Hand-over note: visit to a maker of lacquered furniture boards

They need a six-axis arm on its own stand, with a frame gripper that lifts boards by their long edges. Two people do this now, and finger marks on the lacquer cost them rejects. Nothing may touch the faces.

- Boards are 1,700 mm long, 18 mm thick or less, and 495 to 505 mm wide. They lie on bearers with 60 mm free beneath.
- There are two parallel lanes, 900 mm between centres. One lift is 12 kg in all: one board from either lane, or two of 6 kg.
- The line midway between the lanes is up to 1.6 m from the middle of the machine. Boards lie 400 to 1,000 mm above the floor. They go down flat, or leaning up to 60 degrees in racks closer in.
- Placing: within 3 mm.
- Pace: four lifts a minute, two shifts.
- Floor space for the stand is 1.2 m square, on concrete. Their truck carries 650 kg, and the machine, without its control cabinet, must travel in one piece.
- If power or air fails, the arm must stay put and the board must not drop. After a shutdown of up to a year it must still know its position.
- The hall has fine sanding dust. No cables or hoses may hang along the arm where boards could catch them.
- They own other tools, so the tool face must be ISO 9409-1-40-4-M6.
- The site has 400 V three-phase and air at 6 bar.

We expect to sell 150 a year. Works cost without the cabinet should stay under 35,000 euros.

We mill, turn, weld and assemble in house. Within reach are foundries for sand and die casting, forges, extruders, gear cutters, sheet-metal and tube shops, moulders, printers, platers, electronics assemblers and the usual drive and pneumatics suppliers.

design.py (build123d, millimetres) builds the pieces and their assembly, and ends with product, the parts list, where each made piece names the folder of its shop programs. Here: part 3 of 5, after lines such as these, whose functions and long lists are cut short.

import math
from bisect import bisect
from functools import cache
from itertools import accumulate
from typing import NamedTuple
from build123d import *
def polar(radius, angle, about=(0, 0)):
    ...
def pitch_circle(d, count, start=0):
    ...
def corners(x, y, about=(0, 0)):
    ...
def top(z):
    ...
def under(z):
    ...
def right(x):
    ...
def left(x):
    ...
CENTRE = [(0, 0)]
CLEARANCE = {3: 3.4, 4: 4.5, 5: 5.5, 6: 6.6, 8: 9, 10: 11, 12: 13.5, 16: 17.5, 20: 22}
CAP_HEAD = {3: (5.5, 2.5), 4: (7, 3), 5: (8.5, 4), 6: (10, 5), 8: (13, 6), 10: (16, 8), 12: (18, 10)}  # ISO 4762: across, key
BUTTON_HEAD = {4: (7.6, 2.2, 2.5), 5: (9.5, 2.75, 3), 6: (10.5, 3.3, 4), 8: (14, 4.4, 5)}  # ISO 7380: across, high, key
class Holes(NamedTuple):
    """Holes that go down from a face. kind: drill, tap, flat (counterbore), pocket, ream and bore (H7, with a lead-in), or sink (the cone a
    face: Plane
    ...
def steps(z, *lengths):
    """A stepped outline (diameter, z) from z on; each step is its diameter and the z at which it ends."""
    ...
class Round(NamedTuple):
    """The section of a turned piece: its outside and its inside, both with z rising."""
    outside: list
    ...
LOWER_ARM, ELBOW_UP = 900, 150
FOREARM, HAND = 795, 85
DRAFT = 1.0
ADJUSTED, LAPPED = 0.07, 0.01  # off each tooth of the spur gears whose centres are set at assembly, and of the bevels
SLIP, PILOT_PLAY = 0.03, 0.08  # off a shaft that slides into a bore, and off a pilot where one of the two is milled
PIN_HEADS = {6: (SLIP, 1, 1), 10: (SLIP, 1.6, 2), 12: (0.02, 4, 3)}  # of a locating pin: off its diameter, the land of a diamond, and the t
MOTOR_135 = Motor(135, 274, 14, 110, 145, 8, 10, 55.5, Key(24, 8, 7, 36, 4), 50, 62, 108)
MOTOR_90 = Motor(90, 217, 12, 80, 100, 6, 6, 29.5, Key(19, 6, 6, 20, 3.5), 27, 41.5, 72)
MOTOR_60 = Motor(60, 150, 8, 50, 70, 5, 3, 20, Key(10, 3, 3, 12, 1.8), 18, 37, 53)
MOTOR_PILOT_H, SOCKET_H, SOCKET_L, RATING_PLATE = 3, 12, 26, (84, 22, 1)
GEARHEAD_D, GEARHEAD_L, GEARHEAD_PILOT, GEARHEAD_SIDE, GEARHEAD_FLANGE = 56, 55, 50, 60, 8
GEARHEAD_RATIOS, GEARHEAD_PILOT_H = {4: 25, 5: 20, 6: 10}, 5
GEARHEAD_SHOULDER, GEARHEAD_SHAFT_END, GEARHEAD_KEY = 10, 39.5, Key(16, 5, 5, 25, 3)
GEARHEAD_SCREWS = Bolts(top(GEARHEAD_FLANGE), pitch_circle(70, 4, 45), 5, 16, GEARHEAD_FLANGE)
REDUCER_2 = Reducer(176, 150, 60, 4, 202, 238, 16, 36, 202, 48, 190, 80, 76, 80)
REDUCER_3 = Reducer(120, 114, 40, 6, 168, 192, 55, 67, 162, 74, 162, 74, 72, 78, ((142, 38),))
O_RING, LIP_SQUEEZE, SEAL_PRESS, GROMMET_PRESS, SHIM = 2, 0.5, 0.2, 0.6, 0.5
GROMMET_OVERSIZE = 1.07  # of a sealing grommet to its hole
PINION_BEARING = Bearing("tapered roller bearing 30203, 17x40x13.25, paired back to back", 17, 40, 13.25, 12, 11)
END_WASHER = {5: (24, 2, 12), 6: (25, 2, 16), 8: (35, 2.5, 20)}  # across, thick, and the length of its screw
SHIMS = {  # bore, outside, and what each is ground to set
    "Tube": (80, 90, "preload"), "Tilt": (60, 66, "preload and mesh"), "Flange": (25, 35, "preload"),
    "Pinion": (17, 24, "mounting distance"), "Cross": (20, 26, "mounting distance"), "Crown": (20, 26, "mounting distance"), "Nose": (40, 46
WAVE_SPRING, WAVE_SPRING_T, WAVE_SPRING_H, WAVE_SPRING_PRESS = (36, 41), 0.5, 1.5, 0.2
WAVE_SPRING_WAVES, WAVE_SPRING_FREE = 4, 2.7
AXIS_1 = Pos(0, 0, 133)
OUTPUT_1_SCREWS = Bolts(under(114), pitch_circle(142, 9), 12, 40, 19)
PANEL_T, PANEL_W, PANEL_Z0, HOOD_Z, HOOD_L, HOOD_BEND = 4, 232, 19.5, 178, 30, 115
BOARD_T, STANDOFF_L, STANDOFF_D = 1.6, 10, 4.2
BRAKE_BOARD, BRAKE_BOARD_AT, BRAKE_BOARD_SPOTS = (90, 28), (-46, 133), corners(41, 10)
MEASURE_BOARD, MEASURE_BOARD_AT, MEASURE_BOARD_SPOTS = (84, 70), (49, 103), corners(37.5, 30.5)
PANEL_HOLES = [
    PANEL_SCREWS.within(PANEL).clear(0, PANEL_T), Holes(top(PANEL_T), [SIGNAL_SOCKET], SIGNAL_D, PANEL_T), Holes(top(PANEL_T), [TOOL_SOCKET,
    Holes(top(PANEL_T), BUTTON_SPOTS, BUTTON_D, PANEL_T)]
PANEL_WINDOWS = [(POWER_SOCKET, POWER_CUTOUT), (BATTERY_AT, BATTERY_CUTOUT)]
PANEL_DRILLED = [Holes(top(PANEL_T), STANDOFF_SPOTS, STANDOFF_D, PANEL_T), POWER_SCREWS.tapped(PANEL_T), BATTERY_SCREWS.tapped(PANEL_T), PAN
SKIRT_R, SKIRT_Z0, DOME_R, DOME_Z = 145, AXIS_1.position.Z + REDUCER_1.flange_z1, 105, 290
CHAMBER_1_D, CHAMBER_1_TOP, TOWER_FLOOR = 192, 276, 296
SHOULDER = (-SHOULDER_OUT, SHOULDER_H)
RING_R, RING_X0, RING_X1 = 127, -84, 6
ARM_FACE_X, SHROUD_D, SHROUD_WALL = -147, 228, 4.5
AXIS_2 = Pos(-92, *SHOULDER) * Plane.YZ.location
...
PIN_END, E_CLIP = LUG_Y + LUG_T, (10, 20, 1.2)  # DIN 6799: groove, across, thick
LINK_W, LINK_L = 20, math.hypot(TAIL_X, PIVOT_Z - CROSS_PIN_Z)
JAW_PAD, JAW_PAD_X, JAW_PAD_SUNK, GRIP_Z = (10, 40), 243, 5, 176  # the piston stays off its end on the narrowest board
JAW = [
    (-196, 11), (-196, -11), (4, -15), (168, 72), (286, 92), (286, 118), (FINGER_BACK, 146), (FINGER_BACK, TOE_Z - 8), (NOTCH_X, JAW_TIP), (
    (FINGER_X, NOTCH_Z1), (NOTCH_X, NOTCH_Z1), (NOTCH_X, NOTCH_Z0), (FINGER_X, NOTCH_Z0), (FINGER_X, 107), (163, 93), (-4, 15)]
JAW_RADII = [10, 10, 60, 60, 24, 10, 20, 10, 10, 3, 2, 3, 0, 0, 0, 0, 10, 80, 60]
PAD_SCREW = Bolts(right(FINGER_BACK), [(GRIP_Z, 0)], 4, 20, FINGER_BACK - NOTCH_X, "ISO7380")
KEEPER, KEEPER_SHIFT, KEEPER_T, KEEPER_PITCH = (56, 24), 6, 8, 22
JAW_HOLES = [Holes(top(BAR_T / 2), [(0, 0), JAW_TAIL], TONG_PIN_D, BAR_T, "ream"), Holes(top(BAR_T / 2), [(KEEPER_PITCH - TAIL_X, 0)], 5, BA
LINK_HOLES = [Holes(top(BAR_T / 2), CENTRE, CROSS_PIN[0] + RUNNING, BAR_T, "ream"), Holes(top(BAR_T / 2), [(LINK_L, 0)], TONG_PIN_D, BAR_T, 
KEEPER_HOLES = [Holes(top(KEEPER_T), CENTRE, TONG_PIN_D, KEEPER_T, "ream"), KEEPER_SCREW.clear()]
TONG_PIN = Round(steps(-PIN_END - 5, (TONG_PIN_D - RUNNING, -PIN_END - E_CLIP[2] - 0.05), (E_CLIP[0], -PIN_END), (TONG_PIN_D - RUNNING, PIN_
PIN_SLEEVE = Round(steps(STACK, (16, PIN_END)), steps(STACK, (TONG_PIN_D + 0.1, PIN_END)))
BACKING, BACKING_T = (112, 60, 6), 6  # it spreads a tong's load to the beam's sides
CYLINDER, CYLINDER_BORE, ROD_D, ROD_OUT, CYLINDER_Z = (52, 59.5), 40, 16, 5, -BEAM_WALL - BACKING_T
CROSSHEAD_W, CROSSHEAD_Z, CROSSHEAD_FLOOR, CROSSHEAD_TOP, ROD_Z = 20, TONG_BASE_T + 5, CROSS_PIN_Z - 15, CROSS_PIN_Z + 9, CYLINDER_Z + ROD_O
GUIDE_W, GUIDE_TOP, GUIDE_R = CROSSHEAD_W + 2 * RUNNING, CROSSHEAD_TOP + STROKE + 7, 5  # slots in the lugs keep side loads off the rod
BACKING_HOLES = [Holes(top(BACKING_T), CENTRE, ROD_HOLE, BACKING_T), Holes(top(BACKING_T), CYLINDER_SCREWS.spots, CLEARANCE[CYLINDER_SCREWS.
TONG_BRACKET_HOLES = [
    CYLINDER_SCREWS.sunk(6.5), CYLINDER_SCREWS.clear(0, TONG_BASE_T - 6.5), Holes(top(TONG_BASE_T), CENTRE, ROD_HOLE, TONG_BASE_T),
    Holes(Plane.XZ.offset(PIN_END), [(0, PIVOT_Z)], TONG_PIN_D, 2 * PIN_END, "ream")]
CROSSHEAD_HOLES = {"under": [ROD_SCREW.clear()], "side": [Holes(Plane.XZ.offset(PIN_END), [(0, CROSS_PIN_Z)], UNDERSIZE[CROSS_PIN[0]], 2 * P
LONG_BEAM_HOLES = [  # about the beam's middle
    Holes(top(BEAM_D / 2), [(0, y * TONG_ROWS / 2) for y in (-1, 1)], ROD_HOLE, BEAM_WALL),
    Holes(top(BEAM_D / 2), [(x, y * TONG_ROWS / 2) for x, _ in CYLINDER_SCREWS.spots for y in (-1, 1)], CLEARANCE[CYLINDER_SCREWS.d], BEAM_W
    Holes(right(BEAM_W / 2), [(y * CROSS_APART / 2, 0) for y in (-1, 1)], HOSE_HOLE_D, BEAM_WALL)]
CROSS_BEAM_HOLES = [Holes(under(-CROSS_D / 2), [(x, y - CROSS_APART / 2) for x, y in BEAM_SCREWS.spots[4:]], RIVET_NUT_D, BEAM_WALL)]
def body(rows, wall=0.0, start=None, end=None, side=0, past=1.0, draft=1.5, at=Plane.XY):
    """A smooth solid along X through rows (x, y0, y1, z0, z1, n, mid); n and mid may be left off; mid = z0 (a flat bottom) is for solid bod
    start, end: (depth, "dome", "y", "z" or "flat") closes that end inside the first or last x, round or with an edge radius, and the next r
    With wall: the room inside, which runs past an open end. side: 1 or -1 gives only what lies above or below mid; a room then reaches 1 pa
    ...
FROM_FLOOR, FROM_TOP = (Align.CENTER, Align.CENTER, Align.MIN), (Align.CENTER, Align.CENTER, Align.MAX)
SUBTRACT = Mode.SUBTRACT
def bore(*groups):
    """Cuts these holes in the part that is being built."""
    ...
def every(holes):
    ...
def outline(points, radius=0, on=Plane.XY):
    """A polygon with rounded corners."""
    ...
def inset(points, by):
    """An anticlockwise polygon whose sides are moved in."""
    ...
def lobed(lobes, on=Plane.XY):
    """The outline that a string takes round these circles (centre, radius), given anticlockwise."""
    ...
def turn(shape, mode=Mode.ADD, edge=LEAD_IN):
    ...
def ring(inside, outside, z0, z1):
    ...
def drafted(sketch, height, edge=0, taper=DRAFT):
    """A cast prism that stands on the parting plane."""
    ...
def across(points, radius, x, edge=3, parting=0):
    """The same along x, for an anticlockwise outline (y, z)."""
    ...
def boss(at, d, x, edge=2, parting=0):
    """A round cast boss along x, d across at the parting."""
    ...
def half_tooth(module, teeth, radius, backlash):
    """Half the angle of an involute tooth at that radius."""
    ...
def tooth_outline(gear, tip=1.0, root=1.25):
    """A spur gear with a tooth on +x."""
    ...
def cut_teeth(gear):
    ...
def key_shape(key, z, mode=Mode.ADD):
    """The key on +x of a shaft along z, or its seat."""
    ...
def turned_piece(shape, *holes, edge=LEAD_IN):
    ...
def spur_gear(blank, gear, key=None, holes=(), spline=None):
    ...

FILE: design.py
def make_connector_panel():
    """Its hood is bent out over the brake buttons."""
    centre, end = (HOOD_Z, 2 * PANEL_T), HOOD_BEND - 90
    with BuildPart() as panel:
        with BuildSketch(right(-PANEL_W / 2)):
            with BuildLine():
                tips = [polar(HOOD_L, HOOD_BEND, polar(r, end, centre)) for r in (PANEL_T, 2 * PANEL_T)]
                Polyline((HOOD_Z, 0), (PANEL_Z0, 0), (PANEL_Z0, PANEL_T), (HOOD_Z, PANEL_T))
                for r in (PANEL_T, 2 * PANEL_T):
                    CenterArc(centre, r, -90, HOOD_BEND)
                Polyline(polar(PANEL_T, end, centre), *tips, polar(2 * PANEL_T, end, centre))
            make_face()
        extrude(amount=PANEL_W)
        for at, (wide, high) in PANEL_WINDOWS:
            extrude(outline(corners(wide / 2, high / 2, at), 3), amount=PANEL_T, mode=SUBTRACT)
        bore(*PANEL_HOLES, *PANEL_DRILLED)
    return panel.part


def bare_board(size, spots):
    with BuildPart() as board:
        Box(*size, BOARD_T, align=FROM_FLOOR)
        bore(Holes(top(BOARD_T), spots, 3.2, BOARD_T))
    return board.part


def make_brake_board():
    return bare_board(BRAKE_BOARD, BRAKE_BOARD_SPOTS)

def make_measurement_board():
    return bare_board(MEASURE_BOARD, MEASURE_BOARD_SPOTS)


# ---------------------------------------------------------------- frame

@cache
def frame_skin():
    with BuildPart() as block:
        add(across(STOP_BLOCK, 6, STOP_BLOCK_X))
        add(Pos(RING_X0 + 4, *SHOULDER) * left(0).location * Solid.make_cone(REDUCER_2.flange_d / 2 + 2, REDUCER_2.flange_d / 2 + 3, 50), mode=SUBTRACT)
    with BuildPart() as cheek:
        loft([outline(CHEEK_ROOT, on=right(0)), outline(CHEEK_TIP, on=right(CHEEK_X))], ruled=True)
    with BuildPart() as skin:
        skirt = [(0, SKIRT_Z0), (SKIRT_R - 3, SKIRT_Z0), (SKIRT_R, SKIRT_Z0 + 4), (SKIRT_R, SKIRT_Z0 + 14), (SKIRT_R - 3, SKIRT_Z0 + 17), (SKIRT_R - 3, DOME_Z - 6), (0, DOME_Z + 12)]
        revolve(outline(skirt, [0, 0, 0, 0, 0, SKIRT_R - DOME_R, 0], Plane.XZ), axis=Axis.Z)
        add(boss(SHOULDER, 2 * RING_R, RING_X0, 4))
        add(boss(SHOULDER, 2 * RING_R, RING_X1, 3))
        add(across(CREST, 8, CREST_X))
        add(across(CREST, 8, RING_X1 - 2, 2))
        add(across(corners(MOTOR_2_PAD / 2, MOTOR_2_PAD / 2, SHOULDER), 10, MOTOR_2_X, 0))
        add(across(TOWER, 14, TOWER_X0, 6))
        add(across(TOWER, 14, TOWER_X1, 0))
        add(across(CHIN, 6, CHIN_X))
        add(cheek.part)
        add(block.part)
        for side in (-1, 1):
            add(across(MOTOR_1_PAD, 5, side * MOTOR_1_PAD_X, 0))
            add(across(STOP_SEAT, 6, side * STOP_SEAT_X))
            add(across(STOP_BOSS, 6, side * STOP_BOSS_X))
        revolve(Pos(0, MOTOR_1_Y, PINION_BOSS_Z) * outline([(0, 0), (4, 0), (PINION_BOSS_R, 8), (PINION_BOSS_R, 60), (0, 60)], [0, 0, 12, 0, 0], Plane.XZ), axis=Axis((0, MOTOR_1_Y, 0), (0, 0, 1)))
        revolve(Pos(0, *KNOB_AT) * outline([(0, -16), (4, -16), (KNOB_D / 2, -12), (KNOB_D / 2, 12), (4, 16), (0, 16)], on=Plane.XZ), axis=Axis((0, *KNOB_AT), (0, 0, 1)))
        add(boss((0, FILLER_Z), FILLER_D + 5, FILLER_X, 0))
        add(across(MARK_PAD, 8, MARK_PAD_X))
        add(boss(SKIRT_KNOB_AT, SKIRT_KNOB_D + 5, SKIRT_KNOB_X, 4))
    return skin.part


@cache
def frame_room(past=0):
    """Gear room of axis 1, cable tower with its branch to the shroud, and the room of reducer 2."""
    with BuildPart() as ways:
        extrude(outline(TOWER_ROOM, 14, right(TOWER_ROOM_X)), amount=TOWER_X1 + past - TOWER_ROOM_X)
        extrude(outline(STOP_BLOCK_ROOM, 8, right(STOP_BLOCK_ROOM_X)), amount=-20 - STOP_BLOCK_ROOM_X)
        extrude(outline(CHIN_ROOM, 8, right(CHIN_ROOM_X[0])), amount=CHIN_ROOM_X[1] - CHIN_ROOM_X[0])
        with BuildSketch(right(RING_X0 - 2)):
            with Locations(SHOULDER):
                Circle(RING_R + 1)
        extrude(amount=-RING_X0, mode=SUBTRACT)
    with BuildPart() as room:
        add(ways.part)
        foot, head, high = TUBE_1_MOUTH
        with Locations((0, 0, TOWER_FLOOR)):
            Cone(foot / 2, head / 2, high, align=FROM_FLOOR)
        revolve(outline([(0, SKIRT_Z0 - past), (CHAMBER_1_D / 2, SKIRT_Z0 - past), (CHAMBER_1_D / 2, CHAMBER_1_TOP), (0, CHAMBER_1_TOP)], [0, 0, 3, 0], Plane.XZ), axis=Axis.Z)
        with Locations(Pos(CHAMBER_2_X, *SHOULDER) * Plane.YZ.location):
            Cylinder(CHAMBER_2_D / 2, CHAMBER_2_X - RING_X0 + past, align=FROM_TOP)
    return room.part


def stop_slot():
    return Pos(0, STOP_PIN_Y, STOP_SLOT_Z1) * RectangleRounded(*STOP_SLOT, mode=Mode.PRIVATE)


def make_frame():
    slot = stop_slot()
    with BuildPart() as frame:
        add(frame_skin())
        add(frame_room(), mode=SUBTRACT)
        with Locations((0, MOTOR_1_SEAT_Y, MOTOR_1_Z)):
            Box(2 * MOTOR_1_PAD_X + 2, 150, 5, align=(Align.CENTER, Align.MIN, Align.MIN), mode=SUBTRACT)
        extrude(slot, amount=STOP_SLOT_Z0 - STOP_SLOT_Z1 - 1, mode=SUBTRACT)
        bore(*every(FRAME_HOLES))
    return frame.part


def make_motor_135_pinion():
    return spur_gear(PINION_1_BLANK, PINION_1, MOTOR_135.key)


def make_centre_gear_1():
    return spur_gear(CENTRE_GEAR_1_BLANK, CENTRE_GEAR_1, holes=[GEAR_1_SCREWS.clear()])


def make_cable_tube_1():
    return turned_piece(CABLE_TUBE_1)


def make_shroud():
    with BuildPart() as shroud:
        turn(SHROUD)
        bore(SHROUD_POCKETS, SHROUD_SCREWS.clear(), *SHROUD_COMB_THREADS)
        with BuildSketch(right(SHROUD_D / 2 - 14)):
            with Locations((0, SHROUD_WINDOW_Z)):
                RectangleRounded(*SHROUD_WINDOW, 8)
        extrude(amount=20, mode=SUBTRACT)
    return shroud.part


def make_cable_cover():
    """It stands on the tower's side face; the cables of motor 2 leave by its cap."""
    high, cap = CABLE_COVER_X - TOWER_X1, CABLE_CAP_X - TOWER_X1
    seats = CABLE_COVER_SCREWS.within(right(TOWER_X1).location)
    with BuildPart() as cover:
        for wall, mode in ((0, Mode.ADD), (CABLE_COVER_T, SUBTRACT)):
            with BuildPart() as shape:
                extrude(outline(inset(CABLE_COVER, wall), 16 - wall), amount=high - wall)
                fillet(shape.faces().sort_by(Axis.Z)[-1].edges(), 7 - wall)
                with Locations(CABLE_CAP_AT):
                    Cylinder(CABLE_CAP_D / 2 - 3 - wall, cap - 12, align=FROM_FLOOR)
                    with Locations((0, 0, cap - 12 + wall)):
                        Cylinder(CABLE_CAP_D / 2 - wall, 12 - 2 * wall, align=FROM_FLOOR)
                    Cylinder(CABLE_CAP_D / 2 - 3 - wall, cap - wall, align=FROM_FLOOR)
                with Locations(CABLE_GLAND_AT):
                    Cylinder(CABLE_GLAND_D / 2 - wall, CABLE_GLAND_X - TOWER_X1 - wall, align=FROM_FLOOR)
                if wall:
                    bore(Holes(top(cap), seats.spots, SCALLOP_D + 2 * wall + 1, cap))
            add(shape.part, mode=mode)
        bore(seats.clear(), Holes(top(cap), seats.spots, SCALLOP_D, cap - seats.grip), Holes(top(cap), [MOTOR_2_OUTLET], GROMMET_D, CABLE_COVER_T))
    return cover.part


def make_stop_pin():
    return turned_piece(STOP_PIN, STOP_PIN_HOLE)


# ---------------------------------------------------------------- lower arm

def arm_loft(rows, **ends):
    along_arm = Plane((0, 0, 0), (0, 0, 1), (1, 0, 0))
    return body([(z, -half, half, outer, inner, 3.6, ARM_PARTING) for z, half, outer, inner in rows], at=along_arm, **ends)


@cache
def lower_arm_skin():
    with BuildPart() as skin:
        add(arm_loft(ARM_ROWS, start=(86, "z"), end=(58, "z")))
        add(arm_loft(SPINE_ROWS, end=(30, "z")))
        for at, radius, outer, edge in (((0, 0), ROOT_DISC_R, ROOT_DISC_X, 5), ((0, LOWER_ARM), HEAD_DISC_R, HEAD_DISC_X, 6)):
            add(boss(at, 2 * radius, outer, edge, ARM_PARTING))
            add(boss(at, 2 * radius, ARM_FACE_X, 0, ARM_PARTING))
        add(boss((0, 0), 2 * ROOT_BOSS_R + 2, ROOT_BOSS_X, 0, ARM_PARTING))
        add(boss((0, 0), 2 * HUB_R + 2, AXIS_2.position.X + HUB_SPIGOT, 0, ARM_PARTING))
        for z0, z1, x in (ROOT_LUG, HEAD_LUG):
            add(across(corners(LUG_W / 2, (z1 - z0) / 2, (0, (z0 + z1) / 2)), 5, x, 3, ARM_PARTING))
        for z in ARM_BOSS_ZS:
            add(boss((0, z), ARM_BOSS_D + 2, ARM_BOSS_X, 0, ARM_PARTING))
        add(boss((0, ARM_PAD_Z), ARM_PAD_D + 2, ARM_PAD_X, 2, ARM_PARTING))
        for z, x in INNER_BOSSES:
            add(boss((0, z), INNER_BOSS_D + 2, x, 2, ARM_PARTING))
        for side in (-1, 1):
            add(across([(MARK_PLATE_Y, MARK_PLATE_Z - MARK_PLATE_W / 2), (-50, MARK_PLATE_Z - MARK_PLATE_W / 2), (-50, MARK_PLATE_Z + MARK_PLATE_W / 2), (MARK_PLATE_Y, MARK_PLATE_Z + MARK_PLATE_W / 2)], 4, ARM_PARTING + side * MARK_PLATE_W / 2, 2, ARM_PARTING))
    return skin.part


@cache
def lower_arm_room(past=0):
    """The core leaves the hub whole, so that every screw of reducer 2 has a milled seat, and leaves a wall behind the seat of the cap."""
    with BuildPart() as room:
        add(arm_loft(ARM_ROOM_ROWS, end=(20, "z")))
        with BuildSketch(left(ROOT_BOSS_X + HUB_CAP_WALL)):
            Circle(HUB_CAP_D / 2 + HUB_CAP_WALL)
        extrude(amount=2 * HUB_CAP_WALL, mode=SUBTRACT)
        with BuildSketch(right(HUB_SEAT_X - 3)):
            Circle(HUB_OPENING / 2 + 1)
        extrude(amount=ARM_FACE_X - HUB_SEAT_X, mode=SUBTRACT)
        bore_from = left(ROOT_BOSS_X - 14 - past)
        with BuildSketch(bore_from):
            Circle(HUB_OPENING / 2 - 3)
        extrude(amount=bore_from.origin.X - HUB_SEAT_X + 3)
        with BuildSketch(right(HUB_SEAT_X - 10)):
            Circle(HUB_BORE / 2)
        extrude(amount=AXIS_2.position.X + HUB_SPIGOT + past - HUB_SEAT_X + 10)
        with BuildSketch(right(ARM_PARTING - 2)):
            with Locations((0, LOWER_ARM)):
                Circle(HEAD_HOLE / 2 - 2)
            with Locations((0, ARM_SLOT_Z)):
                SlotOverall(*ARM_SLOT)
        extrude(amount=ARM_FACE_X + past - ARM_PARTING + 2)
    return room.part


def make_lower_arm():
    with BuildPart() as arm:
        add(lower_arm_skin())
        add(lower_arm_room(), mode=SUBTRACT)
        with BuildSketch(right(AXIS_2.position.X)):
            Circle(HUB_R + 5)
            Circle((REDUCER_2.bore - SLIP) / 2, mode=SUBTRACT)
        extrude(amount=HUB_SPIGOT, mode=SUBTRACT)
        bore(*every(ARM_HOLES))
    return arm.part


def make_hub_cap():
    with BuildPart() as cap:
        Cylinder(HUB_CAP_D / 2, HUB_CAP_T, align=FROM_FLOOR)
        bore(HUB_CAP_SCREWS.within(left(ROOT_BOSS_X).location).clear())
    return cap.part


# ---------------------------------------------------------------- arm housing

def elbow_outline(rear, z):
    """Seen along axis 3: it narrows from the parting to the rear."""
    lean = (rear + CASE_Z) * math.tan(math.radians(1.5 * DRAFT))
    points = [(-CASE_Z, ELBOW_BOTTOM - 4), (rear, ELBOW_BOTTOM - 4 + lean), (rear, ELBOW_TOP - lean), (-CASE_Z, ELBOW_TOP)]
    radius = SIDE_COVER_R if rear == ELBOW_REAR else 85
    return outline(points, [0, radius, radius, 0], Plane(AXIS_3 * Pos(0, 0, z)))


@cache
def housing_skin():
    along_axis_4 = Plane((0, 0, 0), (0, 0, 1), (0, 1, 0))
    with BuildPart() as elbow:
        loft([elbow_outline(ELBOW_REAR_INNER, REDUCER_3.flange_z0), elbow_outline(ELBOW_REAR, MOTOR_3_Z - ELBOW_RIM)], ruled=True)
        extrude(elbow_outline(ELBOW_REAR, MOTOR_3_Z - ELBOW_RIM), amount=ELBOW_RIM)
        (x0, y0), (x1, y1) = CASE[1:3]
        relief = [(x0 - 1.5 - (x1 - x0) / 4, y0 - (y1 - y0) / 4), (x1 - 1.5, y1), (x1, y0 + 20)]
        loft([outline(relief, on=top(CASE_Z)), outline([(x - 4, y - 4) for x, y in relief], on=top(-ELBOW_REAR - 2))], ruled=True, mode=SUBTRACT)
    with BuildPart() as skin:
        add(Pos(0, 0, CASE_Z) * drafted(outline(CASE, CASE_RADII), CASE_FLANGE, 4))
        add(body([(z, x0, x1, y0, y1, n, 0) for z, x0, x1, y0, y1, n in CASE_ROWS], draft=0, at=along_axis_4))
        add(elbow.part)
        low, high = (y - ELBOW_UP for y in ELBOW_STOP_PAD)
        loft([outline([(ELBOW_X0, low + lean), (ELBOW_X1 - 10, low + lean), (ELBOW_X1 - 10, high - lean), (ELBOW_X0, high - lean)], on=top(z)) for z, lean in ((CASE_Z, 0), (2 - ELBOW_STOP_FRONT, 1.5))], ruled=True)
        for at in ELBOW_BOSSES:
            add(Pos(*at, ELBOW_BOSS_Z + 70) * Rot(180, 0, 0) * drafted(Face(Wire.make_circle(ELBOW_BOSS_D / 2 + 1)), 70))
        loft([outline([(ELBOW_X0 + k * k * 3.5, low - 4 - ELBOW_UP), (ELBOW_X1 - k * 0.8, low - 4 - ELBOW_UP), (ELBOW_X1 - k * 0.8, ELBOW_TOP - ELBOW_UP + 14), (ELBOW_X0 + k * k * 3.5, ELBOW_TOP - ELBOW_UP - k)], on=top(z))
              for k, (z, low) in enumerate(GUSSET_ROWS)], ruled=True)
    return skin.part


def housing_room(past=0):
    with BuildPart() as room:
        turn(Round(steps(CASE_Z - past, (CHAMBER_4_D, CHAMBER_4_Z), (HOUSING_BORE, NOSE_Z + past))), edge=0)
    return room.part


def make_arm_housing():
    with BuildPart() as housing:
        add(housing_skin())
        add(housing_room(), mode=SUBTRACT)
        bore(*every(HOUSING_HOLES))
    return housing.part


def make_elbow_stop():
    """Its whole foot is screwed and dowelled to the housing."""
    with BuildPart() as block:
        extrude(outline(ELBOW_STOP, ELBOW_STOP_RADII, top(ELBOW_STOP_Z0)), amount=REDUCER_3.flange_z0 - ELBOW_STOP_Z0)
        bore(*every(ELBOW_STOP_HOLES))
    return block.part


def make_motor_90_pinion():
    return spur_gear(PINION_3_BLANK, PINION_3, MOTOR_90.key)


def make_centre_gear_3():
    return spur_gear(CENTRE_GEAR_3_BLANK, CENTRE_GEAR_3, holes=[GEAR_3_SCREWS.clear()])


def make_cable_tube_3():
    return turned_piece(CABLE_TUBE_3)


def make_gear_lid():
    with BuildPart() as lid:
        extrude(outline(CASE, CASE_RADII, top(LID_Z)), amount=CASE_Z - LID_Z)
        bore(*every(LID_HOLES))
    return lid.part


def motor_4_room():
    return Pos(*MOTOR_4_AT) * RectangleRounded(MOTOR_4_ROOM, MOTOR_4_ROOM, 7, mode=Mode.PRIVATE)


def make_motor_bracket():
    """The case of the first gears of axes 5 and 6. The lid closes it, two dowels locate it, and the gearmotors come out to the rear with their pinions on."""
    notch = motor_4_room()
    with BuildPart() as bracket:
        extrude(lobed(BRACKET_LOBES, top(BRACKET_Z)), amount=LID_Z - BRACKET_Z)
        extrude(notch, amount=LID_Z, mode=SUBTRACT)
        bore(*every(BRACKET_HOLES))
    return bracket.part


def make_mesh_ring():
    """It is turned in its seat until the mesh has 0.04 of backlash at its tightest; so small a throw locks itself."""
    return turned_piece(MESH_RING, MESH_RING_BORE)


def make_gearhead_pinion():
    return spur_gear(PINION_4_BLANK, PINION_4, GEARHEAD_KEY)


def make_drive_pinion_5():
    return spur_gear(PINION_5_BLANK, DRIVE_PINIONS[5], GEARHEAD_KEY)


def make_drive_pinion_6():
    return spur_gear(PINION_6_BLANK, DRIVE_PINIONS[6], GEARHEAD_KEY)


def make_drive_wheel_5():
    return spur_gear(WHEEL_5_BLANK, WHEEL_5, spline=OUTER_SPLINE)


def make_drive_wheel_6():
    return spur_gear(WHEEL_6_BLANK, WHEEL_6, INNER_KEY)


def make_wheel_4():
    return spur_gear(WHEEL_4_BLANK, WHEEL_4, holes=[WHEEL_4_SCREWS.clear()])


def make_seal_sleeve():
    return turned_piece(SEAL_SLEEVE)


def cover_window(out=12):
    x0, x1, z0, z1 = COVER_WINDOW
    return Solid.make_box(x1 - x0, out + 12, z1 - z0, Plane((x0, REAR_COVER_FRONT[0][1] - out, z0)))


def scallops(screws, ways, length, wall):
    """Channels over the screws' heads, open to the side; with wall, what they take from the room inside."""
    halves = [(SCALLOP_D / 2 + wall + z * math.tan(math.radians(MOULD_DRAFT)), z) for z in (0, length)]
    with BuildPart() as channel:
        loft([outline(corners(half + 10, half, (10, 0)), 4, top(z)) for half, z in halves], ruled=True)
    return [screws.seat.offset(-COVER_FOOT * bool(wall)).location * Pos(*spot) * Rot(0, 0, way) * channel.part for spot, way in zip(screws.spots, ways)]


def rear_cover_loft(wall):
    radii = [r - wall for r in REAR_COVER_RADII]
    with BuildPart() as shape:
        loft([outline(inset(REAR_COVER_FRONT, wall), radii, top(LID_Z)), outline(inset(REAR_COVER_BACK, wall), radii, top(REAR_COVER_Z + wall))], ruled=True)
        fillet(shape.faces().sort_by(Axis.Z)[0].edges(), 7 - wall)
    return shape.part


def rear_cover_shape(wall=0):
    channels = scallops(REAR_COVER_SCREWS, [-way for way in REAR_SCALLOP_WAYS], LID_Z - REAR_COVER_Z, wall)
    with BuildPart() as shape:
        add(rear_cover_loft(wall))
        with Locations((0, 0, REAR_COVER_Z)):
            Cone(REAR_COLLAR_D / 2 + wall, REAR_HOLE_D / 2 + 4 + wall, COLLAR_DEPTH + wall, align=FROM_FLOOR, mode=SUBTRACT)
        add(channels, mode=SUBTRACT)
        if not wall:
            with BuildSketch(top(REAR_COVER_Z)):
                for seam in REAR_SEAMS:
                    for start, end in zip(seam, seam[1:]):
                        SlotArc(Edge.make_line(start, end), SEAM_W)
            extrude(amount=SEAM_DEPTH, mode=SUBTRACT)
    return shape.part

def make_rear_cover():
    """Its screws sit in scallops, and its collar is in line with the bore of the forearm."""
    with BuildPart() as cover:
        add(rear_cover_shape())
        add(rear_cover_shape(COVER_WALL), mode=SUBTRACT)
        add(cover_window(), mode=SUBTRACT)
        bore(REAR_COVER_SCREWS.clear(), Holes(under(REAR_COVER_Z), CENTRE, REAR_HOLE_D, 12))
    return cover.part


def side_cover_section(x, front, rear, bottom, wall):
    high = SIDE_COVER_TOP - x * math.tan(math.radians(DRAFT))
    points = inset([(front, bottom), (rear, bottom), (rear, high), (front, high)], wall)
    return outline(points, [r - wall for r in (24, SIDE_COVER_R, 12, 8)], Plane(AXIS_3 * Pos(0, 0, x - AXIS_3_X)))


def side_cover_shape(wall=0):
    x0, x1 = SIDE_COVER_X
    rows = [(x0 + (x1 - x0 - wall) * k / 7, *(start + lean * k / 7 + curl * (k / 7) ** 6 for start, lean, curl in SIDE_COVER_WALLS)) for k in range(8)]
    channels = scallops(SIDE_COVER_SCREWS.out_of(AXIS_3), [0 if x > 0 else 180 for x, _ in SIDE_COVER_SCREWS.spots], rows[2][0] - ELBOW_X1, wall)
    with BuildPart() as shape:
        loft([side_cover_section(*row, wall) for row in rows])
        loft([side_cover_section(*row, wall) for row in (SIDE_COVER_RIM, rows[0])], ruled=True)
        add(channels, mode=SUBTRACT)
        if not wall:
            with BuildSketch(Plane((COVER_EYE_X, SIDE_COVER_BOTTOM - ELBOW_UP + 2, 0), (1, 0, 0), (0, -1, 0))):
                RectangleRounded(COVER_EYE[0], COVER_EYE[2], 1)
            extrude(amount=COVER_EYE[1] + 2, taper=DRAFT)
    return shape.part


def make_side_cover():
    """The trough round motor 3; the rear cover closes its top."""
    with BuildPart() as cover:
        add(side_cover_shape())
        add(side_cover_shape(COVER_WALL), mode=SUBTRACT)
        add(rear_cover_loft(-1), mode=SUBTRACT)
        bore(SIDE_COVER_SCREWS.out_of(AXIS_3).clear(), COVER_EYE_BORE)
    return cover.part


# ---------------------------------------------------------------- forearm and wrist

def make_arm_tube():
    return turned_piece(ARM_TUBE, WHEEL_4_SCREWS.tapped(), WRIST_FLANGE_SCREWS.out_of(Pos(0, 0, FOREARM)).tapped())


def make_seal_ring():
    return turned_piece(SEAL_RING)


GUARD_L = FOREARM + GUARD_Z1 - GUARD_Z0 - 1


def make_guard_tube():
    """It keeps the tool lines off the inner shaft, which spins round them."""
    return turned_piece(ring(GUARD_BORE, GUARD_D, 0, GUARD_L), edge=0)


def make_guard_bush():
    return turned_piece(GUARD_BUSH)


def make_line_duct():
    """It shuts the motors' room off from the bore of the forearm. The tool lines enter it from the side, and lie in it as a coil that takes up the turns of axis 4."""
    with BuildPart() as duct:
        with Locations(LINE_INLET):
            Cylinder(LINE_INLET_D / 2, -LINE_INLET.position.X, align=FROM_TOP)
        turn(Round(steps(LINE_DUCT_Z0, (LINE_DUCT_BORE + 1, BRACKET_Z))), SUBTRACT, 0)
        turn(LINE_DUCT)
        bore(Holes(Plane(LINE_INLET), CENTRE, LINE_INLET_BORE, -LINE_INLET.position.X))
    return duct.part


def make_outer_shaft():
    with BuildPart() as shaft:
        turn(OUTER_SHAFT)
        for teeth in OUTER_TEETH:
            cut_teeth(teeth)
    return shaft.part


def make_inner_shaft():
    with BuildPart() as shaft:
        turn(INNER_SHAFT)
        for z in INNER_KEY_ZS:
            key_shape(INNER_KEY, z, SUBTRACT)
    return shaft.part


def make_shaft_gear_5():
    return spur_gear(SHAFT_GEAR_5_BLANK, SHAFT_GEAR_5, spline=OUTER_SPLINE)


def make_shaft_gear_6():
    return spur_gear(SHAFT_GEAR_6_BLANK, SHAFT_GEAR_6, INNER_KEY)


def make_side_gear():
    return spur_gear(SIDE_GEAR_BLANK, SIDE_GEAR, SIDE_KEY)


def make_pinion_spacer():
    """It lies between two cones, and is ground to the length that gives them their preload when the end screw is tight."""
    return turned_piece(PINION_SPACER, edge=0)


def make_cross_spacer():
    """It does the same for the cross shaft."""
    return turned_piece(CROSS_SPACER, edge=0)


def make_wrist_flange():
    with BuildPart() as flange:
        with BuildSketch(top(FLANGE_Z)):
            RectangleRounded(*WRIST_FLANGE)
        extrude(amount=FORK_Z - FLANGE_Z)
        with Locations((0, 0, FLANGE_Z)):
            Cylinder((TUBE_PILOT - PILOT_PLAY) / 2, 4, align=FROM_TOP)
        bore(*WRIST_FLANGE_HOLES)
    return flange.part


@cache
def fork_skin():
    with BuildPart() as skin:
        add(body([(z, -x, x, -y, y, 4.5, 0) for z, x, y in FORK_ROWS], at=Plane((0, 0, 0), (0, 0, 1), (0, 1, 0))))
        with BuildSketch(Plane.YZ):
            Circle(CHEEK_R)
        extrude(amount=CHEEK_OUT, both=True)
        for side in (-1, 1):
            loft([outline(corners(half, (100 - floor) / 2, (0, (100 + floor) / 2)), 5, Plane.XZ.offset(side * y)) for y, half, floor in FORK_GAP], ruled=True, mode=SUBTRACT)
    return skin.part


def gear_room(stock=0):
    left_lobe, middle, right_lobe = [(at, r - stock) for at, r in GEAR_ROOM]
    return lobed([left_lobe, middle, right_lobe, middle])


def make_fork():
    with BuildPart() as fork:
        add(fork_skin())
        extrude(Pos(0, 0, FORK_Z) * gear_room(), amount=CHAMBER_Z - FORK_Z, mode=SUBTRACT)
        for side in (-1, 1):
            for y, z in CHEEK_LANES:
                with BuildSketch(Plane.XZ.offset(side * y)) as lanes:
                    with Locations(*[(x * (CHEEK_IN - CHEEK_CUTTER / 2), (z + CHEEK_OUT) / 2) for x in (-1, 1)]):
                        SlotCenterToCenter(CHEEK_OUT - z, CHEEK_CUTTER, rotation=90)
                extrude(lanes.sketch, amount=side * (CHEEK_R + 1 - y), mode=SUBTRACT)
        bore(*FORK_HOLES["rear"], *FORK_HOLES["front"], *FORK_HOLES["jig"], *GREASE_FORK[0], *GREASE_FORK[1], *(holes.out_of(side) for side in SIDES for holes in FORK_HOLES["side"]))
    return fork.part


def make_fork_cover():
    return turned_piece(FORK_COVER, FORK_COVER_SCREWS.clear())


def make_trunnion():
    return turned_piece(TRUNNION, *TRUNNION_HOLES)


def tilt_outline():
    """Seen along axis 5."""
    with BuildSketch() as side:
        Circle(TILT_R)
        Rectangle(2 * TILT_R, TILT_NOSE, align=(Align.CENTER, Align.MIN))
    return side.sketch


def make_tilt_body():
    """Its back is slotted, and the slot's floor rises at both ends, so that the tool lines can bend at the wrist centre."""
    y, z = polar(TILT_R, HOSE_RAMP, (HOSE_RAMP_Y, HOSE_SLOT_Z))
    with BuildPart() as tilt:
        extrude(Plane.YZ * tilt_outline(), amount=TILT_X, both=True)
        slot = [(-y, -TILT_R), (y, -TILT_R), (y, z), (HOSE_RAMP_Y, HOSE_SLOT_Z), (-HOSE_RAMP_Y, HOSE_SLOT_Z), (-y, z)]
        extrude(outline(slot, on=Plane.YZ), amount=HOSE_SLOT / 2, both=True, mode=SUBTRACT)
        bore(*every(TILT_HOLES))
    return tilt.part


def make_nose_cap():
    """It holds both flange bearings and the seal, and goes into the tilt body as one with the flange shaft."""
    with BuildPart() as cap:
        with BuildSketch(top(TILT_NOSE)):
            RectangleRounded(2 * TILT_X, 2 * TILT_R, 6)
        extrude(amount=NOSE_CAP_T)
        with Locations((0, 0, TILT_NOSE)):
            Cylinder((NOSE_SPIGOT - PILOT_PLAY) / 2, TILT_NOSE - FLANGE_BEARING_ZS[0], align=FROM_TOP)
        bore(*every(NOSE_CAP_HOLES))
    return cap.part


def make_flange_shaft():
    with BuildPart() as shaft:
        turn(FLANGE_SHAFT)
        cut_teeth(NOSE_TEETH)
        bore(*FLANGE_SHAFT_HOLES)
    return shaft.part


def make_hose_liner():
    """Its flared mouth keeps the tool lines off the end of the flange shaft."""
    return turned_piece(HOSE_LINER)


# ---------------------------------------------------------------- gripper

def adapter_slot():
    return Pos(*ADAPTER_SLOT_AT, ADAPTER_T) * SlotOverall(*ADAPTER_SLOT, rotation=90, mode=Mode.PRIVATE)


def make_adapter():
    slot = adapter_slot()
    with BuildPart() as adapter:
        turn(ADAPTER)
        extrude(slot, amount=-ADAPTER_T, mode=SUBTRACT)
        bore(*every(ADAPTER_HOLES))
    return adapter.part


def beam_pockets():
    return [Pos(0, y * CROSS_APART / 2, ADAPTER_T + PLATE_FLOOR) * RectangleRounded(*BEAM_POCKET, mode=Mode.PRIVATE) for y in (-1, 1)]


def make_centre_plate():
    pockets = beam_pockets()
    with BuildPart() as plate:
        with BuildSketch(top(ADAPTER_T)):
            Rectangle(PLATE_W, PLATE_H)
        extrude(amount=PLATE_T)
        for pocket in pockets:
            extrude(pocket, amount=PLATE_T - PLATE_FLOOR, mode=SUBTRACT)
        bore(*PLATE_HOLES, PLATE_HOSE_POCKET)
    return plate.part


def make_long_beam():
    with BuildPart() as beam:
        with BuildSketch(Plane.XZ):
            RectangleRounded(BEAM_W, BEAM_D, BEAM_R)
            RectangleRounded(BEAM_W - 2 * BEAM_WALL, BEAM_D - 2 * BEAM_WALL, BEAM_R - BEAM_WALL, mode=SUBTRACT)
        extrude(amount=BEAM_L / 2 - END_CAP_T, both=True)
        bore(*LONG_BEAM_HOLES)
    return beam.part


def valve_window():
    return top(-CROSS_D / 2) * SlotOverall(*VALVE_WINDOW, mode=Mode.PRIVATE)


def make_cross_beam():
    window = valve_window()
    with BuildPart() as beam:
        with BuildSketch(Plane.YZ):
            RectangleRounded(CROSS_W, CROSS_D, BEAM_R)
            RectangleRounded(CROSS_W - 2 * BEAM_WALL, CROSS_D - 2 * BEAM_WALL, BEAM_R - BEAM_WALL, mode=SUBTRACT)
        extrude(amount=CROSS_L / 2, both=True)
        extrude(window, amount=BEAM_WALL, mode=SUBTRACT)
        bore(*CROSS_BEAM_HOLES)
    return beam.part


def make_end_cap():
    """A bead round its skirt grips the beam."""
    lean = END_CAP_SKIRT * math.tan(math.radians(DRAFT))
    skirt = [(0, 0), (-5, lean / 3), (-5.5, -END_CAP_BEAD), (-6.5, -END_CAP_BEAD), (-9, 2 * lean / 3), (1 - END_CAP_SKIRT, lean), (-END_CAP_SKIRT, lean + 0.6)]
    with BuildPart() as cap:
        with BuildSketch():
            RectangleRounded(BEAM_W, BEAM_D, BEAM_R)
        extrude(amount=END_CAP_T)
        fillet(cap.faces().sort_by(Axis.Z)[-1].edges(), END_CAP_T - 1)
        for z, less in skirt:
            wall = BEAM_WALL + END_CAP_PLAY + less
            with BuildSketch(top(z)):
                RectangleRounded(BEAM_W - 2 * wall, BEAM_D - 2 * wall, BEAM_R - wall)
        loft(ruled=True)
        with BuildSketch(top(-END_CAP_SKIRT)):
            RectangleRounded(BEAM_W - 7.5, BEAM_D - 7.5, 3)
        extrude(amount=END_CAP_SKIRT + END_CAP_T - END_CAP_WALL, taper=DRAFT, mode=SUBTRACT)
    return cap.part


def make_backing_plate():
    with BuildPart() as plate:
        with BuildSketch():
            RectangleRounded(*BACKING)
        extrude(amount=BACKING_T)
        bore(*BACKING_HOLES)
    return plate.part


TONG_BRACKET_SECTION = [(-PIN_END, 0), (PIN_END, 0), (PIN_END, TONG_H), (LUG_Y, TONG_H), (LUG_Y, TONG_BASE_T), (-LUG_Y, TONG_BASE_T), (-LUG_Y, TONG_H), (-PIN_END, TONG_H)]


def guide_slot():
    return outline(corners(GUIDE_W / 2, (GUIDE_TOP - TONG_BASE_T) / 2, (0, (GUIDE_TOP + TONG_BASE_T) / 2)), GUIDE_R, Plane.XZ)


def make_tong_bracket():
    tip = TONG_BASE_L / 2 - TONG_H * math.tan(math.radians(TONG_TAPER))
    with BuildPart() as bracket:
        extrude(outline(TONG_BRACKET_SECTION, on=Plane.YZ), amount=TONG_BASE_L / 2, both=True)
        extrude(outline([(-TONG_BASE_L / 2, 0), (TONG_BASE_L / 2, 0), (tip, TONG_H), (-tip, TONG_H)], on=Plane.XZ), amount=PIN_END, both=True, mode=Mode.INTERSECT)
        extrude(guide_slot(), amount=PIN_END, both=True, mode=SUBTRACT)
        bore(*TONG_BRACKET_HOLES)
    return bracket.part


def make_crosshead():
    """A yoke round the links, whose arms run in the bracket's slots."""
    with BuildPart() as crosshead:
        with Locations((0, 0, CROSSHEAD_Z)):
            Box(CROSSHEAD_W, 2 * PIN_END, CROSSHEAD_TOP - CROSSHEAD_Z, align=FROM_FLOOR)
            Cylinder(ROD_D / 2, CROSSHEAD_Z - ROD_Z, align=FROM_TOP)
        with Locations((0, 0, CROSSHEAD_FLOOR)):
            Box(CROSSHEAD_W, 2 * LUG_Y, CROSSHEAD_TOP, align=FROM_FLOOR, mode=SUBTRACT)
        bore(*every(CROSSHEAD_HOLES))
    return crosshead.part


def make_jaw():
    """Its finger closes from 10 beside a board 495 to 505 wide, which lies on bearers. A pad in its notch presses the board's edge, and its toe reaches under it."""
    with BuildPart() as jaw:
        extrude(outline(JAW, JAW_RADII), amount=BAR_T / 2, both=True)
        bore(*JAW_HOLES)
    return jaw.part


def make_link():
    with BuildPart() as link:
        with BuildSketch():
            with Locations((LINK_L / 2, 0)):
                SlotCenterToCenter(LINK_L, LINK_W)
        extrude(amount=BAR_T / 2, both=True)
        bore(*LINK_HOLES)
    return link.part


def make_keeper():
    with BuildPart() as keeper:
        with BuildSketch():
            with Locations((KEEPER_SHIFT, 0)):
                SlotOverall(*KEEPER)
        extrude(amount=KEEPER_T)
        bore(*KEEPER_HOLES)
    return keeper.part


def make_tong_pin():
    return turned_piece(TONG_PIN)


def make_pin_sleeve():
    return turned_piece(PIN_SLEEVE)


# ---------------------------------------------------------------- bought: standard parts

def plain(shape, *holes):
    return turned_piece(shape, *holes, edge=0)


def hexagon(across_flats, z0, z1, mode=Mode.ADD):
    with BuildSketch(top(z0)) as flats:
        RegularPolygon(across_flats / 2, 6, major_radius=False)
    extrude(flats.sketch, amount=z1 - z0, mode=mode)


def shank(d, length):
    tip = min(0.12 * d, 0.6)
    return [(d - 2 * tip, -length), (d, tip - length), (d, 0)]


@cache
def screw(standard, d, length):
    with BuildPart() as part:
        if standard == "ISO4017":
            turn(Round(shank(d, length)), edge=0)
            hexagon(1.5 * d, 0, 0.625 * d)
        elif standard == "ISO7380":
            head, high, key = BUTTON_HEAD[d]
            turn(Round([*shank(d, length), (head, 0), (head, 0.15 * high), (0.9 * head, 0.4 * high), (1.25 * key, high)]), edge=0)
            hexagon(key, 0.4 * high, high, SUBTRACT)
        else:
            head, key = CAP_HEAD[d]
            turn(Round([*shank(d, length), (head, 0), (head, 0.9 * d), (head - 0.18 * d, d)]), edge=0)
            hexagon(key, 0.45 * d, d, SUBTRACT)
    return part.part


@cache
def nut(d, across_flats, high):
    with BuildPart() as part:
        hexagon(across_flats, 0, high)
        bore(Holes(top(high), CENTRE, d, high))
    return part.part


@cache
def washer(inside, outside, thick):
    return plain(ring(inside, outside, 0, thick))


def end_washer(d):
    return washer(d + 0.4, *END_WASHER[d][:2])


@cache
def dowel(d, length):
    return turned_piece(Round(steps(0, (d, length))), edge=d / 10)

@cache
def parallel_key(key):
    with BuildPart() as part:
        key_shape(key, 0)
    return part.part


@cache
def circlip(groove, outside, thick, gap=5):
    with BuildPart() as clip:
        turn(ring(groove, outside, 0, thick), edge=0)
        with Locations((0, outside / 2, 0)):
            Box(gap, outside, thick, align=FROM_FLOOR, mode=SUBTRACT)
    return clip.part


@cache
def bearing_ring(bearing, inner):
    """The outer ring is drawn with its balls and seals, and a cone with its rollers. The cone's large end is on z = 0."""
    wall = bearing.d - bearing.bore
    if bearing.cup:
        z0, z1 = (0, bearing.cone) if inner else (bearing.w - bearing.cup, bearing.w)
        race = [(bearing.bore + wall * (0.72 - 0.25 * z / bearing.w) + 0.1 * (not inner), z) for z in (z0, z1)]
        return turned_piece(Round(race, steps(z0, (bearing.bore, z1))) if inner else Round(steps(z0, (bearing.d, z1)), race), edge=0.3)
    race = [(bearing.bore + wall * (0.42 - 0.12 * dip) + 0.1 * (not inner), share * bearing.w) for dip, share in ((0, 0), (0, 0.25), (1, 0.5), (0, 0.75), (0, 1))]
    return turned_piece(Round(race, steps(0, (bearing.bore, bearing.w))) if inner else Round(steps(0, (bearing.d, bearing.w)), race), edge=0.3)


@cache
def shaft_seal(seal):
    """Its back is on z = 0, and its lip points to +z."""
    lip, w, case = seal.bore - LIP_SQUEEZE, seal.w, min(3, 0.2 * (seal.d - seal.bore))
    return plain(Round(
        [*steps(0, (seal.d + SEAL_PRESS, w)), (seal.d - case, w), (seal.d - case, 0.2 * w), (lip + 5, 0.2 * w), (lip + 4, 0.85 * w)],
        [(lip + 2, 0), (lip, 0.55 * w), (lip, 0.7 * w), (lip + 1, 0.85 * w)]))


def shim(name):
    bore, outside, _ = SHIMS[name]
    return washer(bore + 0.1, outside, SHIM)


def o_ring(pilot):
    """It lies round a unit's pilot, and is squeezed by a quarter."""
    return Solid.make_torus((pilot + 2 + O_RING) / 2, O_RING / 2)


def o_ring_groove(pilot, z):
    turn(ring(pilot + 2, pilot + 2 + 2.7 * O_RING, z, z + 0.75 * O_RING), SUBTRACT, 0)


def grommet(hole, bore, length):
    return plain(Round(steps(-length, (hole + GROMMET_PRESS, 0), (hole + 6, 3)), steps(-length, (bore, 3))))


def sealing_grommet(hole, length, *leads):
    """It has a hole for each lead (x, diameter), and closes round them."""
    return plain(Round(steps(-length, (round(hole * GROMMET_OVERSIZE, 1), 0), (hole + 6, 3))), *(Holes(top(3), [(x, 0)], d, length + 3) for x, d in leads))


def damper():
    with BuildPart() as pad:
        with BuildSketch():
            RectangleRounded(DAMPER_L, DAMPER_W, 4)
        extrude(amount=LUG_DAMPER)
        bore(DAMPER_SCREWS.clear(), DAMPER_SCREWS.sunk(LUG_DAMPER - DAMPER_SCREWS.grip))
    return pad.part


def wave_spring():
    """One turn with a gap; it is drawn into the bearing's outer ring."""
    inside, outside = WAVE_SPRING
    swing = WAVE_SPRING_H + WAVE_SPRING_PRESS - WAVE_SPRING_T
    with BuildPart() as spring:
        for angle in range(9, 360, 9):
            with BuildSketch(Plane.XZ.rotated((0, 0, angle))):
                with Locations(((inside + outside) / 4, WAVE_SPRING_T / 2 + swing * math.sin(math.radians(WAVE_SPRING_WAVES * angle / 2)) ** 2)):
                    Rectangle((outside - inside) / 2, WAVE_SPRING_T)
        loft(ruled=True)
    return spring.part


@cache
def screw_plug(size):
    with BuildPart() as plug:
        turn(Round([*shank(size.d, size.length), *steps(0, (size.head, size.high))]), edge=0)
        hexagon(size.key, size.high - size.key - 1, size.high, SUBTRACT)
    return plug.part


def guide_pin(d, length, diamond=False):
    """Its head stands above z = 0; a diamond is relieved along x."""
    play, land, tip = PIN_HEADS[d]
    with BuildPart() as pin:
        turn(Round([*steps(-length / 2, (d, 0), (d - play, length / 2 - tip)), (d - tip, length / 2)]))
        for side in (-1, 1) * diamond:
            relief = [(side * x, y) for x, y in ((land / 2, d / 2), (d / 3, 0), (land / 2, -d / 2), (d, -d / 2), (d, d / 2))]
            extrude(outline(relief), amount=length / 2, dir=(0, 0, 1), mode=SUBTRACT)
    return pin.part


def in_line(spots):
    """The place of the second of two pins, with its x on the line from the first."""
    (x0, y0), (x1, y1) = spots
    return Pos(x1, y1) * Rot(0, 0, math.degrees(math.atan2(y1 - y0, x1 - x0)))


@cache
def cable_comb():
    """It stands on z = 0, and holds the lines side by side on y = 0, against a wall on +y."""
    with BuildPart() as comb:
        with Locations((0, -3)):
            Box(10, 10, RIBBON_EDGE + (RIBBON_LINES - 0.35) * RIBBON_PITCH, align=FROM_FLOOR)
        with Locations((COMB_EYE[0] / 2, COMB_EYE[1])):
            Box(abs(COMB_EYE[0]) + 9, 8, COMB_FOOT, align=FROM_FLOOR)
        bore(COMB_SCREW.clear(), Holes(right(5), [(0, RIBBON_EDGE + k * RIBBON_PITCH) for k in range(RIBBON_LINES)], RIBBON_PITCH - 0.4, 10))
    return comb.part


def jaw_pad():
    with BuildPart() as pad:
        with Locations((JAW_PAD_X + JAW_PAD[0] / 2, GRIP_Z)):
            Box(*JAW_PAD, BAR_T)
        bore(PAD_SCREW.tapped())
    return pad.part


def harness_clip(clip):
    with BuildPart() as part:
        turn(Round([*shank(clip.thread, clip.stud), *steps(0, (clip.thread + 2, clip.high - clip.bore / 2 - 1))]), edge=0)
        hexagon(1.6 * clip.thread, 0, 4)
        with BuildSketch(Plane.XZ):
            with Locations((0, clip.high)):
                Circle(clip.bore / 2 + 3)
                Circle(clip.bore / 2, mode=SUBTRACT)
        extrude(amount=clip.thread / 2 + 2, both=True)
    return part.part


# ---------------------------------------------------------------- bought: motors and reducers

def shaft_end_hole(key, end):
    """The thread for the screw that holds a pinion."""
    d = {24: 8, 19: 6}.get(key.shaft, 5)
    return Holes(under(-end), CENTRE, d, END_WASHER[d][2] + 2, "tap")


def journal(motor):
    return motor.key.shaft + 6


@cache
def motor_ring(motor, kind):
    """What the case holds, from the flange to the end cap."""
    outside, z0, z1 = {"bearing": (motor.side / 2, 0, 0.06), "stator": (motor.stator_d, 0.12, 0.6), "brake": (0.8 * motor.side, 0.7, 0.83), "resolver": (motor.side / 2, 0.86, 0.94)}[kind]
    return plain(ring(motor.stator_bore if kind == "stator" else journal(motor) + 0.1, outside, z0 * motor.length, z1 * motor.length))


def bearing_places(motor, places):
    return [place * Pos(0, 0, share * motor.length) for place in places for share in (0.02, 0.63)]


def socket_mouth(motor):
    return motor.side / 2 + SOCKET_H / 2, 0, motor.length - 8 - SOCKET_L


@cache
def motor_case(motor, bolted=True):
    """Its corners are notched for the screws, and the mouths of its socket face the flange."""
    side, length = motor.side, motor.length
    spots, notch = pitch_circle(motor.bolt_circle, 4, 45), CAP_HEAD[motor.screw][0] / 2 + 2.5
    with BuildSketch() as profile:
        Rectangle(side, side)
        with Locations(*[(x + math.copysign(side / 2 - notch, x), y + math.copysign(side / 2 - notch, y)) for x, y in spots]):
            RectangleRounded(side, side, notch, mode=SUBTRACT)
    with BuildPart() as case:
        extrude(profile.sketch, amount=length)
        if bolted:
            with BuildSketch():
                RectangleRounded(side, side, side / 14)
            extrude(amount=motor.flange)
        Cylinder((motor.pilot - (PILOT_PLAY if motor.pilot > 100 else SLIP)) / 2, MOTOR_PILOT_H, align=FROM_TOP)
        for share in (0.72, 0.78, 0.9):
            with BuildSketch(top(share * length)):
                Rectangle(side + 2, side + 2)
                Rectangle(0.97 * side, 0.97 * side, mode=SUBTRACT)
            extrude(amount=side / 45, mode=SUBTRACT)
        with BuildSketch(right(side / 2 - 2)):
            with Locations((0, socket_mouth(motor)[2] + SOCKET_L / 2)):
                RectangleRounded(motor.socket, SOCKET_L, motor.socket / 5)
        extrude(amount=SOCKET_H + 2)
        if motor == MOTOR_135:
            with Locations(*[(x, y, length) for x, y in (*corners(56, 28), *corners(28, 56))]):
                Cylinder(CAP_HEAD[5][0] / 2, 5, align=FROM_FLOOR)
            extrude(outline(corners(RATING_PLATE[0] / 2, RATING_PLATE[1] / 2, (0, 0.85 * length)), 2, left(-side / 2)), amount=RATING_PLATE[2])
        room = [(journal(motor) + 1, 0.02), (0.5 * side, 0.08), (motor.stator_d, 0.63), (0.5 * side, 0.69), (0.8 * side, 0.85), (0.5 * side, 0.96)]
        turn(Round(steps(-MOTOR_PILOT_H, *((d, share * length) for d, share in room))), SUBTRACT, 0)
        if bolted:
            bore(Holes(top(motor.flange), spots, CLEARANCE[motor.screw], motor.flange))
            o_ring_groove(motor.pilot, 0)
    return case.part


@cache
def motor_rotor(motor, keyed=True):
    with BuildPart() as rotor:
        turn(Round(steps(-motor.shaft_end, (motor.key.shaft - SLIP, -motor.shoulder), (journal(motor), 0.12 * motor.length), (motor.stator_bore - 1.5, 0.6 * motor.length), (journal(motor), 0.94 * motor.length))))
        if keyed:
            key_shape(motor.key, 3 + motor.key.length / 2 - motor.shaft_end)
            bore(shaft_end_hole(motor.key, motor.shaft_end))
    return rotor.part


@cache
def gearhead_case():
    with BuildPart() as case:
        with BuildSketch():
            RectangleRounded(GEARHEAD_SIDE, GEARHEAD_SIDE, 6)
        extrude(amount=GEARHEAD_FLANGE)
        turn(Round(steps(-GEARHEAD_PILOT_H, (GEARHEAD_PILOT - SLIP, 0), (GEARHEAD_D, GEARHEAD_L))))
        turn(Round(steps(-GEARHEAD_PILOT_H, (20.1, 16), (48, GEARHEAD_L - MOTOR_PILOT_H), (MOTOR_60.pilot, GEARHEAD_L))), SUBTRACT, 0)
        bore(GEARHEAD_SCREWS.clear())
    return case.part


@cache
def gearhead_shaft():
    with BuildPart() as shaft:
        turn(Round(steps(-GEARHEAD_SHAFT_END, (GEARHEAD_KEY.shaft - SLIP, -GEARHEAD_SHOULDER), (20, 16.05), (47, GEARHEAD_L - 5))))
        key_shape(GEARHEAD_KEY, 2 + GEARHEAD_KEY.length / 2 - GEARHEAD_SHAFT_END)
        bore(shaft_end_hole(GEARHEAD_KEY, GEARHEAD_SHAFT_END), Holes(top(GEARHEAD_L - 5), CENTRE, MOTOR_60.key.shaft + 0.2, MOTOR_60.shaft_end - 4.5))
    return shaft.part


RACE_W, RACE_H, REDUCER_LID = 14, 8, 6


def race_zs(reducer):
    return reducer.case_z + 4, reducer.length - REDUCER_LID - RACE_W - 1


@cache
def main_bearing(reducer):
    return plain(ring(reducer.race_d + 0.1, reducer.race_d + 2 * RACE_H, 0, RACE_W))


def reducer_case(reducer, *holes):
    r, seat = reducer, reducer.race_d + 2 * RACE_H
    front, rear = race_zs(r)
    with BuildPart() as case:
        turn(Round(
            steps(r.case_z, *r.nose, (r.case_d, r.flange_z0), (r.flange_d, r.flange_z1), (r.pilot_d - PILOT_PLAY, r.pilot_z), *[(r.body_d, r.length)] * (r.length > r.pilot_z)),
            steps(r.case_z, (r.race_d + 0.4, front), (seat, front + RACE_W), (r.race_d + 1, rear), (seat, rear + RACE_W), (r.race_d + 1, r.length - REDUCER_LID), (r.input_d + 0.2, r.length))))
        o_ring_groove(r.pilot_d, r.flange_z1 - 0.75 * O_RING)
        bore(*holes)
    return case.part


def reducer_output(reducer, *holes):
    r, end = reducer, reducer.length - REDUCER_LID - 0.1
    return turned_piece(Round(steps(0, (r.output_d - PILOT_PLAY, r.case_z - 1), (r.race_d, end)), steps(0, (r.bore, 0.4 * r.length), (r.input_d + 6.2, end))), *holes)


def input_hub(reducer):
    return steps(0.4 * reducer.length + 0.1, (reducer.input_d + 6, reducer.length - REDUCER_LID - 0.1), (reducer.input_d, reducer.input_z))


def reducer_input(reducer, spigot, holes):
    """Hollow, with a spigot for the centre gear."""
    r = reducer
    return turned_piece(Round([*input_hub(r), *steps(r.input_z, (spigot - SLIP, r.input_z + 4))], steps(0.4 * r.length + 0.1, (r.bore, r.input_z + 4))), holes)


def reducer_2_input():
    """The pinion of the motor enters its teeth."""
    r, z = REDUCER_2, MOTOR_2_X - AXIS_2.position.X + PINION_1.z0
    with BuildPart() as hub:
        turn(Round(input_hub(r)))
        extrude(Pos(0, 0, z - 1) * tooth_outline(PINION_1._replace(backlash=-0.03), 1.2, 0.8), amount=r.input_z, dir=(0, 0, 1), mode=SUBTRACT)
        bore(Holes(top(z), CENTRE, 40, 9))
    return hub.part


SHROUD_THREADS = SHROUD_SCREWS.out_of(Rot(0, 0, SHROUD_WINDOW_ANGLE)).tapped()
OUTPUT_3_PIN_HOLES = Holes(left(AXIS_3_X), OUTPUT_3_DOWELS, ELBOW_DOWEL[0], ELBOW_DOWEL[1] / 2 + 1, "ream").within(AXIS_3_IN_ARM)
OUTPUT_THREADS = [OUTPUT_1_SCREWS.within(AXIS_1).tapped(), OUTPUT_2_SCREWS.within(AXIS_2_IN_ARM).tapped(), OUTPUT_3_SCREWS.within(AXIS_3_IN_ARM).tapped()]


def bevel_gear(pair, wheel, back, front, way_in=None):
    """A bevel gear with its apex at the origin and a tooth on +x. back and front: the rest of its section (radius, z), from the heel round to the toe. way_in: a bore that its tips are turned to pass."""
    module, small, large, face = pair
    teeth, mate = (large, small) if wheel else (small, large)
    cone, reach = math.atan2(teeth, mate), module * math.hypot(teeth, mate) / 2
    virtual = teeth / math.cos(cone)

    def spot(up, side=0, distance=reach):
        return Vector(reach * math.sin(cone) + up * math.cos(cone), side, reach * math.cos(cone) - up * math.sin(cone)) * (distance / reach)

    rim = [spot(up * module, 0, distance) for up, distance in ((-1.6, reach - face), (1, reach - face), (1, reach), (-1.3, reach))]
    flank = []
    for up in (-1.25, -0.4, 0.35, 1.2):
        radius = module * (virtual / 2 + up)
        half = math.radians(180 / virtual - half_tooth(module, virtual, radius, LAPPED))
        flank.append((radius * math.cos(half) - module * virtual / 2, radius * math.sin(half)))
    space = [*flank, *((up, -side) for up, side in flank[::-1])]
    gap = Solid.make_loft([Wire.make_polygon([spot(*point, distance) for point in space]) for distance in (reach - face - 0.3, reach + 0.3)], ruled=True)
    with BuildPart() as gear:
        revolve(outline([*((p.X, p.Z) for p in rim), *back, *front], on=Plane.XZ), axis=Axis.Z)
        if way_in:
            turn(ring(way_in - 0.5, way_in + 2 * module, 0, reach), SUBTRACT, 0)
        add([Rot(0, 0, (k + 0.5) * 360 / teeth) * gap for k in range(teeth)], mode=SUBTRACT)
    return gear.part


CROWN_DEPTH, SIDE_KEY_Z = CROWN_BACK - SIDE_X, -(SIDE_GEAR_END + CHAMBER_Z) / 2
PINION_SHOULDER = -PINION_SEAT_Z - CONE_OUT
CROWN_PINION_THREAD = Holes(top(-SIDE_HUB[0] - 0.5), CENTRE, 5, 14, "tap")
NOSE_PINION_THREAD = Holes(top(CROWN_BACK - 0.5), CENTRE, 5, 14, "tap")


@cache
def crown_pinion():
    back = steps(PINION_SHOULDER - 5, (24, PINION_SHOULDER - SHIM), (PINION_BEARING.journal, -SIDE_HUB[1]), (SIDE_KEY.shaft - SLIP, -SIDE_HUB[0] - 0.5))
    blank = bevel_gear(CROWN_PAIR, False, [(d / 2, z) for d, z in back], [(0, back[-1][1]), (0, 45)])
    with BuildPart() as pinion:
        add(blank)
        key_shape(SIDE_KEY, SIDE_KEY_Z, SUBTRACT)
        bore(CROWN_PINION_THREAD)
    return pinion.part
